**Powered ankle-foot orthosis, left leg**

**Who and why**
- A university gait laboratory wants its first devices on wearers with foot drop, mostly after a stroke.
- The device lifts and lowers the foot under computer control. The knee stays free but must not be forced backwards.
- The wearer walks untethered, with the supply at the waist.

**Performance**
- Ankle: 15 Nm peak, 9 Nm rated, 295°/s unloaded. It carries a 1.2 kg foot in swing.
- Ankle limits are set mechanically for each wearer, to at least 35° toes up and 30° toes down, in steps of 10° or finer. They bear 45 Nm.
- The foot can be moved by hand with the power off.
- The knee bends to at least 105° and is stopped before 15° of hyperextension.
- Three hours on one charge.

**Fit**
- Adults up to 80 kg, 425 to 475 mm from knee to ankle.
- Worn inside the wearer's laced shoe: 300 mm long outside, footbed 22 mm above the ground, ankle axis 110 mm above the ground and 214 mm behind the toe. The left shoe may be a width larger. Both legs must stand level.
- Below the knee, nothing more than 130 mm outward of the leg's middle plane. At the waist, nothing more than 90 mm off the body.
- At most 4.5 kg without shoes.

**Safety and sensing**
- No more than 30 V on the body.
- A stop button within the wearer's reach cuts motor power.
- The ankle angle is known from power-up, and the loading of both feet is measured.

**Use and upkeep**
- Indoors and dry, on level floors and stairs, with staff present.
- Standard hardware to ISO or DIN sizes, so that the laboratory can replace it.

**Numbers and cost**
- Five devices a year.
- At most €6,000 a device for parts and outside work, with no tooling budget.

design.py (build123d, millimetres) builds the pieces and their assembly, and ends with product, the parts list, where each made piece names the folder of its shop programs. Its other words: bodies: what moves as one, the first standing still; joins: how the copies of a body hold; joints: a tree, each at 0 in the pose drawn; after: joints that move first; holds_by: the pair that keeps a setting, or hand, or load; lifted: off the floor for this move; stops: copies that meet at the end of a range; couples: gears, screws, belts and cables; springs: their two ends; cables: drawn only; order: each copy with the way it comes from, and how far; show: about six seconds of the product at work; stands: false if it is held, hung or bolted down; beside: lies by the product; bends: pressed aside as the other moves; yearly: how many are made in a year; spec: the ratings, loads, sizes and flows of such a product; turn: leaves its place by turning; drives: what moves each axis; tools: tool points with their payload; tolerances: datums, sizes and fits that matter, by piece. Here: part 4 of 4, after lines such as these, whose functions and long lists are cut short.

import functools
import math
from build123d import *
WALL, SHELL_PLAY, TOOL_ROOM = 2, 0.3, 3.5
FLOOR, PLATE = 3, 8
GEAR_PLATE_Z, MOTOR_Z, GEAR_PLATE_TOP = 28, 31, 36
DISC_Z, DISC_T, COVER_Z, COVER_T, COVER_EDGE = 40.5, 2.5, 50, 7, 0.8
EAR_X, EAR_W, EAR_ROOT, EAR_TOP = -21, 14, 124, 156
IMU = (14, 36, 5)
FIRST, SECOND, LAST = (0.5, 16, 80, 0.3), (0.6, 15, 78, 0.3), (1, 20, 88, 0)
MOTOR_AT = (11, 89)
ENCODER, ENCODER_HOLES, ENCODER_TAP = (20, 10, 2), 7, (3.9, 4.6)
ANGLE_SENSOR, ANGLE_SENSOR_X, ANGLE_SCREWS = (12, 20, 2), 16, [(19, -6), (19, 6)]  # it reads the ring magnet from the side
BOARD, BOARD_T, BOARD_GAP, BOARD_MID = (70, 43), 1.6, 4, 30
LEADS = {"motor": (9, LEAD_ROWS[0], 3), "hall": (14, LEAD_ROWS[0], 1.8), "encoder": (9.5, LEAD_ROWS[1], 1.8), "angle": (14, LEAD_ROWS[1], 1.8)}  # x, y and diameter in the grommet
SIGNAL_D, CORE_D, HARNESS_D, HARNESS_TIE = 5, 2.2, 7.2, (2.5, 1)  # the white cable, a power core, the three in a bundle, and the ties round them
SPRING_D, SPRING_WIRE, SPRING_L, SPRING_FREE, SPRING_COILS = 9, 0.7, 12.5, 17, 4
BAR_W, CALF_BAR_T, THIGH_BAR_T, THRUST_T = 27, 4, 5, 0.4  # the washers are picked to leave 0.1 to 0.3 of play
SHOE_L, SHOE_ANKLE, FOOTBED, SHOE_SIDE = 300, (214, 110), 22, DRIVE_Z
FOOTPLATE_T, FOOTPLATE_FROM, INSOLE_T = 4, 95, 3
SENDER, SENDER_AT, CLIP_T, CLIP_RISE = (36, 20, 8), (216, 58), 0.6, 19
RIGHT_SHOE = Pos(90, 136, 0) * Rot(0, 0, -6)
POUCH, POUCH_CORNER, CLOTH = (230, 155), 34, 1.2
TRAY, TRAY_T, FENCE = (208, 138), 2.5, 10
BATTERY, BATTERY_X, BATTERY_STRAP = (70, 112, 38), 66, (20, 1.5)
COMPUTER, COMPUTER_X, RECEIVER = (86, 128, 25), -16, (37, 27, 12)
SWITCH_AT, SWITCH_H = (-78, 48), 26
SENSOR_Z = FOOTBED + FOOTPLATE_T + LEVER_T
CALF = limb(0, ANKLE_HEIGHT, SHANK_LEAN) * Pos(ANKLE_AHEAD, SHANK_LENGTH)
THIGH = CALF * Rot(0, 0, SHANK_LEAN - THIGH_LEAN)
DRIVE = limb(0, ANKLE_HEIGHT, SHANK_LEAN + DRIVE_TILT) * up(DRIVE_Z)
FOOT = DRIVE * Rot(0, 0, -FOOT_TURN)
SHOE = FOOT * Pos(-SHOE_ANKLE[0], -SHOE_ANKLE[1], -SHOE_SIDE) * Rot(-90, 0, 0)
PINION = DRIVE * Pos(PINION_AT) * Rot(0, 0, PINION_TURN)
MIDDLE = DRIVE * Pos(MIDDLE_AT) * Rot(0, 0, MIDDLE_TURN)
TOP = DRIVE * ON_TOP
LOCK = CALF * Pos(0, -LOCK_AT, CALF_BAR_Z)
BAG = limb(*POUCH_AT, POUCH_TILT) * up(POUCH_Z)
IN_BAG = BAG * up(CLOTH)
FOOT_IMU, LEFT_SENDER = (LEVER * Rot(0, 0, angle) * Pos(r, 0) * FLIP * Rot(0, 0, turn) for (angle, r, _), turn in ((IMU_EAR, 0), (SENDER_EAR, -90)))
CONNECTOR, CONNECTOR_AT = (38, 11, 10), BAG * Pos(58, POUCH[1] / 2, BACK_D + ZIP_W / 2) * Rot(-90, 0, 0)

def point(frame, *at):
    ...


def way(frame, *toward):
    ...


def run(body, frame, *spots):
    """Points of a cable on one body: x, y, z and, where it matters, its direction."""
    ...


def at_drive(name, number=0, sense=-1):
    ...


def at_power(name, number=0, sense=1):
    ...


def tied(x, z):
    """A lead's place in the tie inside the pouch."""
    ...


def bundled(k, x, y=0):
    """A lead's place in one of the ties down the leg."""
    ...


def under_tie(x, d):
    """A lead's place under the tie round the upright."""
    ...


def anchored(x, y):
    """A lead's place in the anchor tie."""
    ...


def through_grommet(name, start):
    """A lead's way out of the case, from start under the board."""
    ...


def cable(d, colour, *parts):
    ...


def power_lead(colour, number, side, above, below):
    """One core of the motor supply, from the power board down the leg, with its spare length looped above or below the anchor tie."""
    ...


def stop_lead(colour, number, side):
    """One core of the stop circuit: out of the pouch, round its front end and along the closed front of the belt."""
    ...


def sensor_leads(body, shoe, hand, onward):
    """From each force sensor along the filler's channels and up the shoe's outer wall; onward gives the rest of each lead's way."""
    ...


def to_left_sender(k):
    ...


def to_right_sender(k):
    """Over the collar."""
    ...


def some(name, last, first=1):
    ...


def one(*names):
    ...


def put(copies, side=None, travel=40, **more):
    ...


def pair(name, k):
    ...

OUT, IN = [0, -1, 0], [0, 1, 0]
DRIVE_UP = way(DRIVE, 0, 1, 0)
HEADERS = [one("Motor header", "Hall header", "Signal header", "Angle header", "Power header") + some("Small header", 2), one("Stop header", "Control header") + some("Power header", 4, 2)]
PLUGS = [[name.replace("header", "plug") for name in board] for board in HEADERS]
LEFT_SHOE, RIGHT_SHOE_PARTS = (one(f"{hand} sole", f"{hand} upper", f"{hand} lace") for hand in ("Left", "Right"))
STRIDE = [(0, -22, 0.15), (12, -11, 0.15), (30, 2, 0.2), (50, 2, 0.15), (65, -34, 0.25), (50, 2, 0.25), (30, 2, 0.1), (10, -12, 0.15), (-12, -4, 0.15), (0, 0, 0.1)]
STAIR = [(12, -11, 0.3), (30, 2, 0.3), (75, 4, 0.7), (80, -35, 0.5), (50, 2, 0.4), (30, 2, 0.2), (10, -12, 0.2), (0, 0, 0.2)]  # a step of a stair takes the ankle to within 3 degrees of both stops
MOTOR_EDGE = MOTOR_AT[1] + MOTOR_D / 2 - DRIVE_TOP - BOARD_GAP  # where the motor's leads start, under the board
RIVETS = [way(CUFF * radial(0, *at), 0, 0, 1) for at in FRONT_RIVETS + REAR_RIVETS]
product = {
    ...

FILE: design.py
    "couples": [
        {"follows": "pinion", "drive": "ankle", "ratio": -LAST[2] / LAST[1], "between": ["Output pinion-1", "Output wheel-1"]},
        {"follows": "middle", "drive": "pinion", "ratio": -SECOND[2] / SECOND[1], "between": ["Middle shaft-1", "Second wheel-1"]},
        {"follows": "rotor", "drive": "middle", "ratio": -FIRST[2] / FIRST[1], "between": ["Motor pinion-1", "First wheel-1"]}],
    "bends": [["Upper calf strap-1", "Lower thigh strap-1"]],  # behind a deeply bent knee the two straps press each other aside
    "springs": [{"copy": "Lock spring-1", "from": ["calf", point(LOCK, 0, 0, CALF_BAR_T)], "to": ["lock", point(LOCK, 0, 0, CALF_BAR_T + SPRING_L)]}],
    # 36.9 mNm/A x 114.4 x 0.92 gives 9 Nm at 2.4 A, and 15 Nm at the driver's set limit of 3.9 A; 22.2 V gives 295 degrees a second unloaded.
    # The train weighs 0.03 kg m2 at the ankle: a push-off of 30 degrees in 0.2 s spends 1.6 Nm on it, and at full speed it brings 0.4 J to the buffer.
    "drives": [{"joint": "ankle", "by": ["Motor stator-1", "Motor rotor-1"], "rated": 9, "peak": 15, "speed": 295, "brake": False}],
    "tools": [{"on": "Footplate-1", "at": point(SHOE, 160, 0, SENSOR_Z + INSOLE_T), "payload_kg": 1.2}],  # the wearer's foot in swing
    # Battery rail: 22.2 V, 4.5 A at most, from the pack through the outside connector, a 5 A fuse and the main switch on the power board.
    # Motor rail: 22.2 V, 3.9 A, through the power board's relay and soft-start transistor and the red and black leads to the DRV8316 on the drive board, and on through the phase lead.
    # The drive board's own microcontroller holds the measured phase currents at the torque asked for, from zero up, driving or braking; braking charges the pack.
    # 3.3 V, 0.06 A: from the motor rail by a converter on the drive board, for that microcontroller and, on a lead of its own, the ankle's angle sensor.
    # 12 V, 2 A: from the power board's converter through the control lead to the controller, and to the relay's coil.
    # 5 V, 0.1 A: from the controller through the white cable to the drive board, for Hall sensors, encoder and the shank's inertial unit, each on a lead of its own.
    # The white cable also carries enable, fault, encoder A and B, a serial pair for the torque asked and the current and temperature found, and the inertial unit's serial pair.
    # Its ground has a 0.5 A, 30 V resettable fuse on the drive board, so that it can't carry the motor's current if the black lead breaks.
    # Stop: the green and yellow leads put the button on the belt in series with the relay's coil, as is the transistor that the controller's watchdog holds on.
    # Either one opens both relay and soft-start transistor, and the controller reads the contact back, so a welded one is found.
    # Each foot's sender has its own cell and reads three force sensors, the left one also the foot's inertial unit; the receiver hangs on the controller's USB port.
    # The angle sensor reads the hub itself, from power-up on. The drive board brakes before the set stops by it, and shuts the bridge off if it and the encoder differ by 2 degrees.
    # Its lead is stuck to the gear plate with spots of silicone, clear of the wheels.
    "cables": [
        cable(SIGNAL_D, "white", run("thigh", BAG, (6, 0, CLOTH + TRAY_T + COMPUTER[2], 0, 0, 1), (-12, 9, 50, -0.9, 0.4, 0), (-41, 30, 44)), tied(0, 1.9),
              run("thigh", BAG, (-58, 74, 31), (-80, 83, 32), (-106, 74, 46), (-120, 38, 60), (-116, -30, 64), (-102, -90, 58), (-82, -142, 40), (-48, -190, 16)),
              bundled(0, -1.2), run("thigh", THIGH, (55, 178, 93), (46, 140, 87), (22, 124, 78), (3, 100, 71, 0, -1, 0), (3, 56, 71, 0, -1, 0), (3.5, 30, 81), (3, 6, 88)),
              bundled(1, -1.2), run("calf", CALF, (-2, -66, 84), (2, -102, 86), (11, -134, 93), (19, -172, 88)), bundled(2, -1.2),
              under_tie(0, SIGNAL_D), anchored(0, 1.2), run("shank", CALF, (0.5, -292, 67), (2, -306, 72.5)), at_drive("signal")),
        power_lead("red", 1, -1.2, run("shank", CALF, (12, -222, 76), (-3, -236, 73.5)) + under_tie(-8.5, CORE_D),
                   [(-7, -284, 64), (-17, -282, 65), (-27, -272, 68), (-39, -266, 73), (-42, -265, 85), (-32, -268, 91), (-23, -279, 89), (-24, -296, 85), (-31, -311, 83)]),
        power_lead("#2a1416", 2, 1.2, run("shank", CALF, (24, -223, 84), (36, -240, 84), (30, -255, 79), (16, -259, 71), (5, -263, 67)), [(0, -284, 62.5), (-8, -294, 64), (-17, -302, 73), (-25, -311, 81)]),
        cable(LEADS["motor"][2], "white", through_grommet("motor", MOTOR_EDGE), run("shank", TOP, (9, 1, 6, 0, 0, 1), (12.5, -1, 19, 0, 0, 1), (3.3, 3.3, 28.5, -9, 4, 0)), at_drive("motor")),
        cable(LEADS["hall"][2], "black", through_grommet("hall", MOTOR_EDGE), run("shank", TOP, (13.5, -0.5, 11, 0, 0, 1), (15.7, 5.3, 17, 1, 2.5, 0)), at_drive("hall")),
        cable(LEADS["encoder"][2], "grey", run("shank", DRIVE, (MOTOR_AT[0], MOTOR_AT[1] + ENCODER[1] / 2, COVER_Z - 1.2, 0, 1, 0)), through_grommet("encoder", -BOARD_GAP - WALL),
              run("shank", TOP, (*LEADS["encoder"][:2], 11, 0, 0, 1), (15.5, -4.5, 17.5, 2.4, 1, 0)), at_drive("encoder")),
        cable(LEADS["angle"][2], "grey", run("shank", DRIVE, *[(x, y, GEAR_PLATE_TOP + 1, *toward) for x, y, *toward in ((ANGLE_SENSOR_X - 2, ANGLE_SENSOR[1] / 2, 0, 1, 0), (16, 30), (20, 60), (28, 76), (27, 86), (16, 99))]),
              through_grommet("angle", -BOARD_GAP - WALL), run("shank", TOP, (13.5, -9.5, 9), (7, -10, 16), (2.5, -2, 19), (1.5, 9, 20), (-3, 16, 17)), at_drive("angle")),
        cable(1.8, "white", run("shank", DRIVE, (EAR_X, 148, FLOOR + IMU[2], 0, 0, 1), (-19, 141, 17, 0, -1, 0)), at_drive("imu")),
        stop_lead("#5fae7e", 1, -1.1), stop_lead("yellow", 2, 1.1),
        cable(3.6, "red", run("thigh", BAG, (84, 28, CLOTH + TRAY_T + BATTERY[2], 0, 0, 1), (84, 41, 55, 0, 1, 0), (86, 62, 44), (88, 76, 30), (76, 98, 29), (42, 109, 29, -1, 0, 0), (27, 96, 29, 0, -1, 0)), run("thigh", CONNECTOR_AT, (-CONNECTOR[0] / 2, 0, 6, 1, 0, 0))),
        *[cable(2.2, colour, run("thigh", CONNECTOR_AT, (CONNECTOR[0] / 2, side, 6, 1, 0, 0)), run("thigh", BAG, (91, 81, 29 - side), (98, 70, 31 - side), (97, 50, 46 - side), (70, 5 + side, 50), (0, -14 + side, 49), (-70, -38 + side, 46)), at_power("battery", k, -1))
          for k, colour, side in ((1, "red", -1.5), (2, "black", 1.5))],
        *[cable(2.2, "red", at_power("switch", k), run("thigh", BAG, (-98 + 4 * k, -9, 40), (-88 + 3 * k, 12, 33), (-87 + 3 * k, 34, 15)), run("thigh", IN_BAG, (SWITCH_AT[0] - 6 + 4 * k, SWITCH_AT[1] - 2.4, SWITCH_H - 15, 0, 1, 0))) for k in (1, 2)],
        cable(3, "grey", at_power("control"), run("thigh", BAG, (-66.5, -34, 30, 0.05, 0, 1), (-54, -34, 42.5, 1, 0, 0), (-41, -34, CLOTH + TRAY_T + COMPUTER[2], 0, 0, -1))),
        cable(3, "black", run("thigh", IN_BAG, (COMPUTER_X + 20 - RECEIVER[0] / 2, -30, TRAY_T + COMPUTER[2] + 10.4, -1, 0, 0), (-22, -30, TRAY_T + COMPUTER[2] + 7.3, -1, 0, -1), (-25, -30, TRAY_T + COMPUTER[2], 0, 0, -1))),
        *sensor_leads("foot", SHOE, 1, to_left_sender), *sensor_leads("thigh", RIGHT_SHOE, -1, to_right_sender),
        cable(1.2, "black", run("foot", FOOT_IMU, (0, -IMU[1] / 2, IMU[2] / 2, 0, -1, 0)), run("foot", LEFT_SENDER, (-SENDER[0] / 2, 0, SENDER[2] / 2, 1, 0, 0)))],
    "order": [
        {"group": "gear plate", "steps": [
            put("Gear plate-1"), put(pair("Middle", 1), OUT), put(one("Motor stator", "Motor rotor"), IN),
            put(some("Motor screw", 3), OUT), put("Motor pinion-1", OUT), put("Magnet holder-1", OUT), put("Encoder magnet-1", OUT), put("Angle sensor-1", OUT), put(some("Angle sensor screw", 2), OUT)]},
        {"group": "output wheel", "steps": [put("Output wheel-1"), put(some("Stop dog", 2), IN), put(some("Dog screw", 2), OUT)]},
        {"group": "middle shaft", "steps": [put("Middle shaft-1"), put("Middle key-1", way(MIDDLE, 1, 0, 0), 10), put("First wheel-1", IN)]},
        {"group": "shell", "steps": [put("Drive shell-1"), put(some("Disc insert", 2), OUT), put(some("Board insert", 4), DRIVE_UP)]},
        {"group": "cover", "steps": [put("Drive cover-1"), put(pair("Middle", 2), IN), put("Encoder-1", IN), put(some("Encoder screw", 2), IN)]},
        {"group": "drive board", "steps": [put("Drive board-1"), put(HEADERS[0], DRIVE_UP)]},
        {"group": "foot piece", "steps": [put("Foot lever-1"), put("Footplate-1", way(SHOE, 0, 0, -1)), put(some("Footplate screw", 6), way(SHOE, 0, 0, -1)), put(["Inertial unit-2", "Radio sender-1"], OUT)]},
        {"group": "insole", "steps": [put("Insole-1"), put(some("Force sensor", 3), way(SHOE, 0, 0, -1)), put("Foot filler-1", way(SHOE, 0, 0, -1))]},
        {"group": "slider", "steps": [put("Slider-1"), put("Travel pin-1", OUT)]},
        {"group": "buffer", "steps": [put("Stop buffer-1"), put("Stop sleeve-1", OUT)]},
        *[{"group": f"stop {k}", "steps": [put(f"Stop pin-{k}"), put(f"Stop button-{k}", OUT)]} for k in (1, 2)],
        {"group": "calf bar", "steps": [put("Calf bar-1"), put("Knee bush-1", OUT)]},
        {"group": "calf cuff", "steps": [
            put("Calf cuff-1"), put("Front buckle-1", RIVETS[0]), put("Rear buckle-1", RIVETS[1]), *[put(f"Rivet-{k}", side) for k, side in enumerate(RIVETS, 1)]]},
        # Tabs, band and patch are sewn on while the straps lie flat
        {"group": "lower calf strap", "steps": [put("Lower calf strap-1"), put(one("Lower calf tab", "Shin band"), in_place="wound"), put("Strap patch-1", OUT)]},
        *[{"group": f"{name.lower()} strap", "steps": [put(f"{name} strap-1"), put(f"{tab} tab-1", in_place="wound")]} for name, tab in (("Upper calf", "Calf"), ("Lower thigh", "Lower thigh"), ("Upper thigh", "Upper thigh"))],
        {"group": "index disc", "steps": [put("Index disc-1"), put("Knee pivot-1", IN), put("Thrust washer-1", OUT)]},
        {"group": "thigh bar", "steps": [put("Thigh bar-1"), put(one("Lower thigh cuff", "Upper thigh cuff"), IN), put(some("Thigh cuff screw", 4), IN)]},
        # The right filler, sensors and insole are stuck together first, and are then curled and slipped into the shoe
        {"group": "right shoe", "steps": [
            put(RIGHT_SHOE_PARTS), put("Right filler-1", in_place="threaded"), put("Insole-2", in_place="threaded"), put(some("Force sensor", 6, 4), in_place="threaded"), put("Shoe clip-1", [0, 0, 1]), put("Radio sender-2", IN)]},
        {"group": "power board", "steps": [put("Power board-1"), put(HEADERS[1], OUT)]},
        {"group": "tray", "steps": [
            put("Tray-1"), put(some("Tray insert", 4), OUT), put("@power board", OUT), put(some("Power board screw", 4), OUT), put("Main switch-1", OUT),
            put(one("Battery", "Controller"), OUT), put("Battery strap-1", in_place="tied"), put(one("Radio receiver", "Tie mount"), OUT), put(PLUGS[1], OUT)]},
        {"group": "pouch front", "steps": [put("Pouch front-1"), put(one("Pocket", "Side zip"), OUT), put(one("Pouch patch", "Pocket welt"), OUT)]},
        {"group": "pouch", "steps": [
            put("Belt-1"), put(some("Belt keeper", 2), along="Belt-1"), put(one("Stop box", "Stop mushroom"), along="Belt-1"), put("Belt buckle-1", along="Belt-1"), put("Pouch back-1", OUT), put("Main zip-1", OUT),
            put("@tray", OUT, 80), put("@pouch front", OUT, 60), put("Battery connector-1", way(BAG, 0, 1, 0))]},
        put("Drive plate-1"), put(pair("Ankle", 1), OUT), put(pair("Pinion", 1), OUT), put(some("Upright dowel", 2), IN),
        put("Hub seal-1", IN), put("Ankle hub-1", IN, 50), put("Hub key-1", way(FOOT, 1, 0, 0), 10), put("@output wheel", OUT), put("Output pinion-1", OUT),
        put(pair("Ankle", 2), OUT), put(pair("Neck", 1), OUT), put(some("Pillar", 4), OUT), put("@buffer", OUT),
        put("@gear plate", OUT, 60), put(some("Pillar screw", 4), OUT, 50), put("Hub washer-1", OUT), put("Hub screw-1", OUT), put("Ring magnet-1", OUT),
        put("Pinion spacer-1", OUT), put("Pinion key-1", way(PINION, 1, 0, 0), 4), put("@middle shaft", OUT), put("Second wheel-1", OUT), put("Pinion washer-1", OUT), put("Pinion screw-1", OUT),
        put(some("Cover post", 3), OUT), put("Shell gasket-1", OUT, 60), put("@shell", OUT, 60), put(some("Shell screw", 5), OUT), put("Grommet-1", OUT, 60),
        put("Ankle disc-1", OUT), put(some("Disc screw", 2), OUT), put("Cover gasket-1", OUT), put("@cover", OUT), put(some("Cover screw", 3), OUT),
        put("Inertial unit-1", OUT), put("@drive board", DRIVE_UP, 50), put(some("Board guard", 2), DRIVE_UP, 50), put(some("Guard screw", 4), DRIVE_UP, 50), put(PLUGS[0], DRIVE_UP, 50),
        put("@foot piece", IN), put(some("Lever screw", 6), IN), put("Upright-1", IN), put(some("Upright screw", 2), IN),
        put("@slider", IN), put("@calf bar", OUT), put(some("Slider screw", 6), OUT), put("Lock pin-1", IN), put("Lock spring-1", OUT), put("Lock button-1", OUT), put(some("Clamp screw", 2), way(CALF, 1, 0, 0)),
        put("@calf cuff", IN), put(some("Calf cuff screw", 4), IN), put("@index disc", IN), put("Thrust washer-2", OUT), put("@thigh bar", way(THIGH, 0, 1, 0), 80), put("Hinge plate-1", OUT),
        put(some("Hinge screw", 4), OUT), put("Dial-1", OUT), put(one("Pivot screw", "Dial screw"), OUT), put("@stop 1", OUT), put("@stop 2", OUT),
        put(one("Knee pad", "Ankle pad", "Lower thigh pad", "Upper thigh pad", "Upper calf pad", "Lower calf pad"), IN, 20), put("Lever liner-1", IN, 20),
        # Straps are limp, and are wrapped round and threaded by hand, with their tabs on
        *[put(f"@{name} strap", in_place="wound") for name in ("upper calf", "lower calf", "lower thigh", "upper thigh")], put("Thigh ring-1", along="Lower thigh strap-1"), put("Thigh ring-2", along="Upper thigh strap-1"),
        put(one("Cable tie", "Anchor tie") + some("Harness tie", 3), in_place="tied"),
        put("@insole", IN, 90), put("Toe filler-1", way(SHOE, 0, 0, -1)),
        {"put": LEFT_SHOE, "turn": {"at": point(SHOE, 20, 0, FOOTBED), "axis": IN, "angle": 17}, "from": way(SHOE, -1, 0, -0.05), "travel": 300},
        put("@right shoe", [0, 0, 1]), put("@pouch", [0, 0, 1])],
    "show": [{"move": {"knee": knee, "ankle": ankle}, "seconds": seconds, "steady": True} for knee, ankle, seconds in 2 * STRIDE + STAIR],
    # The bare drive plate and the upright are screwed tight with their two M5, and the dowel holes are drilled and reamed through both. They stay a pair from then on.
    "tolerances": {"together": [["Drive plate", "Upright"]]},
    "stands": False,  # it is worn
    "beside": RIGHT_SHOE_PARTS + ["Right filler-1", "Insole-2", "Shoe clip-1", "Radio sender-2"] + some("Force sensor", 6, 4),
    "spec": {"grams": 3500, "volts": 22.2, "watts": 30, "run_hours": 3, "loads": [{"joint": "ankle", "newton_metres": 45}]}}
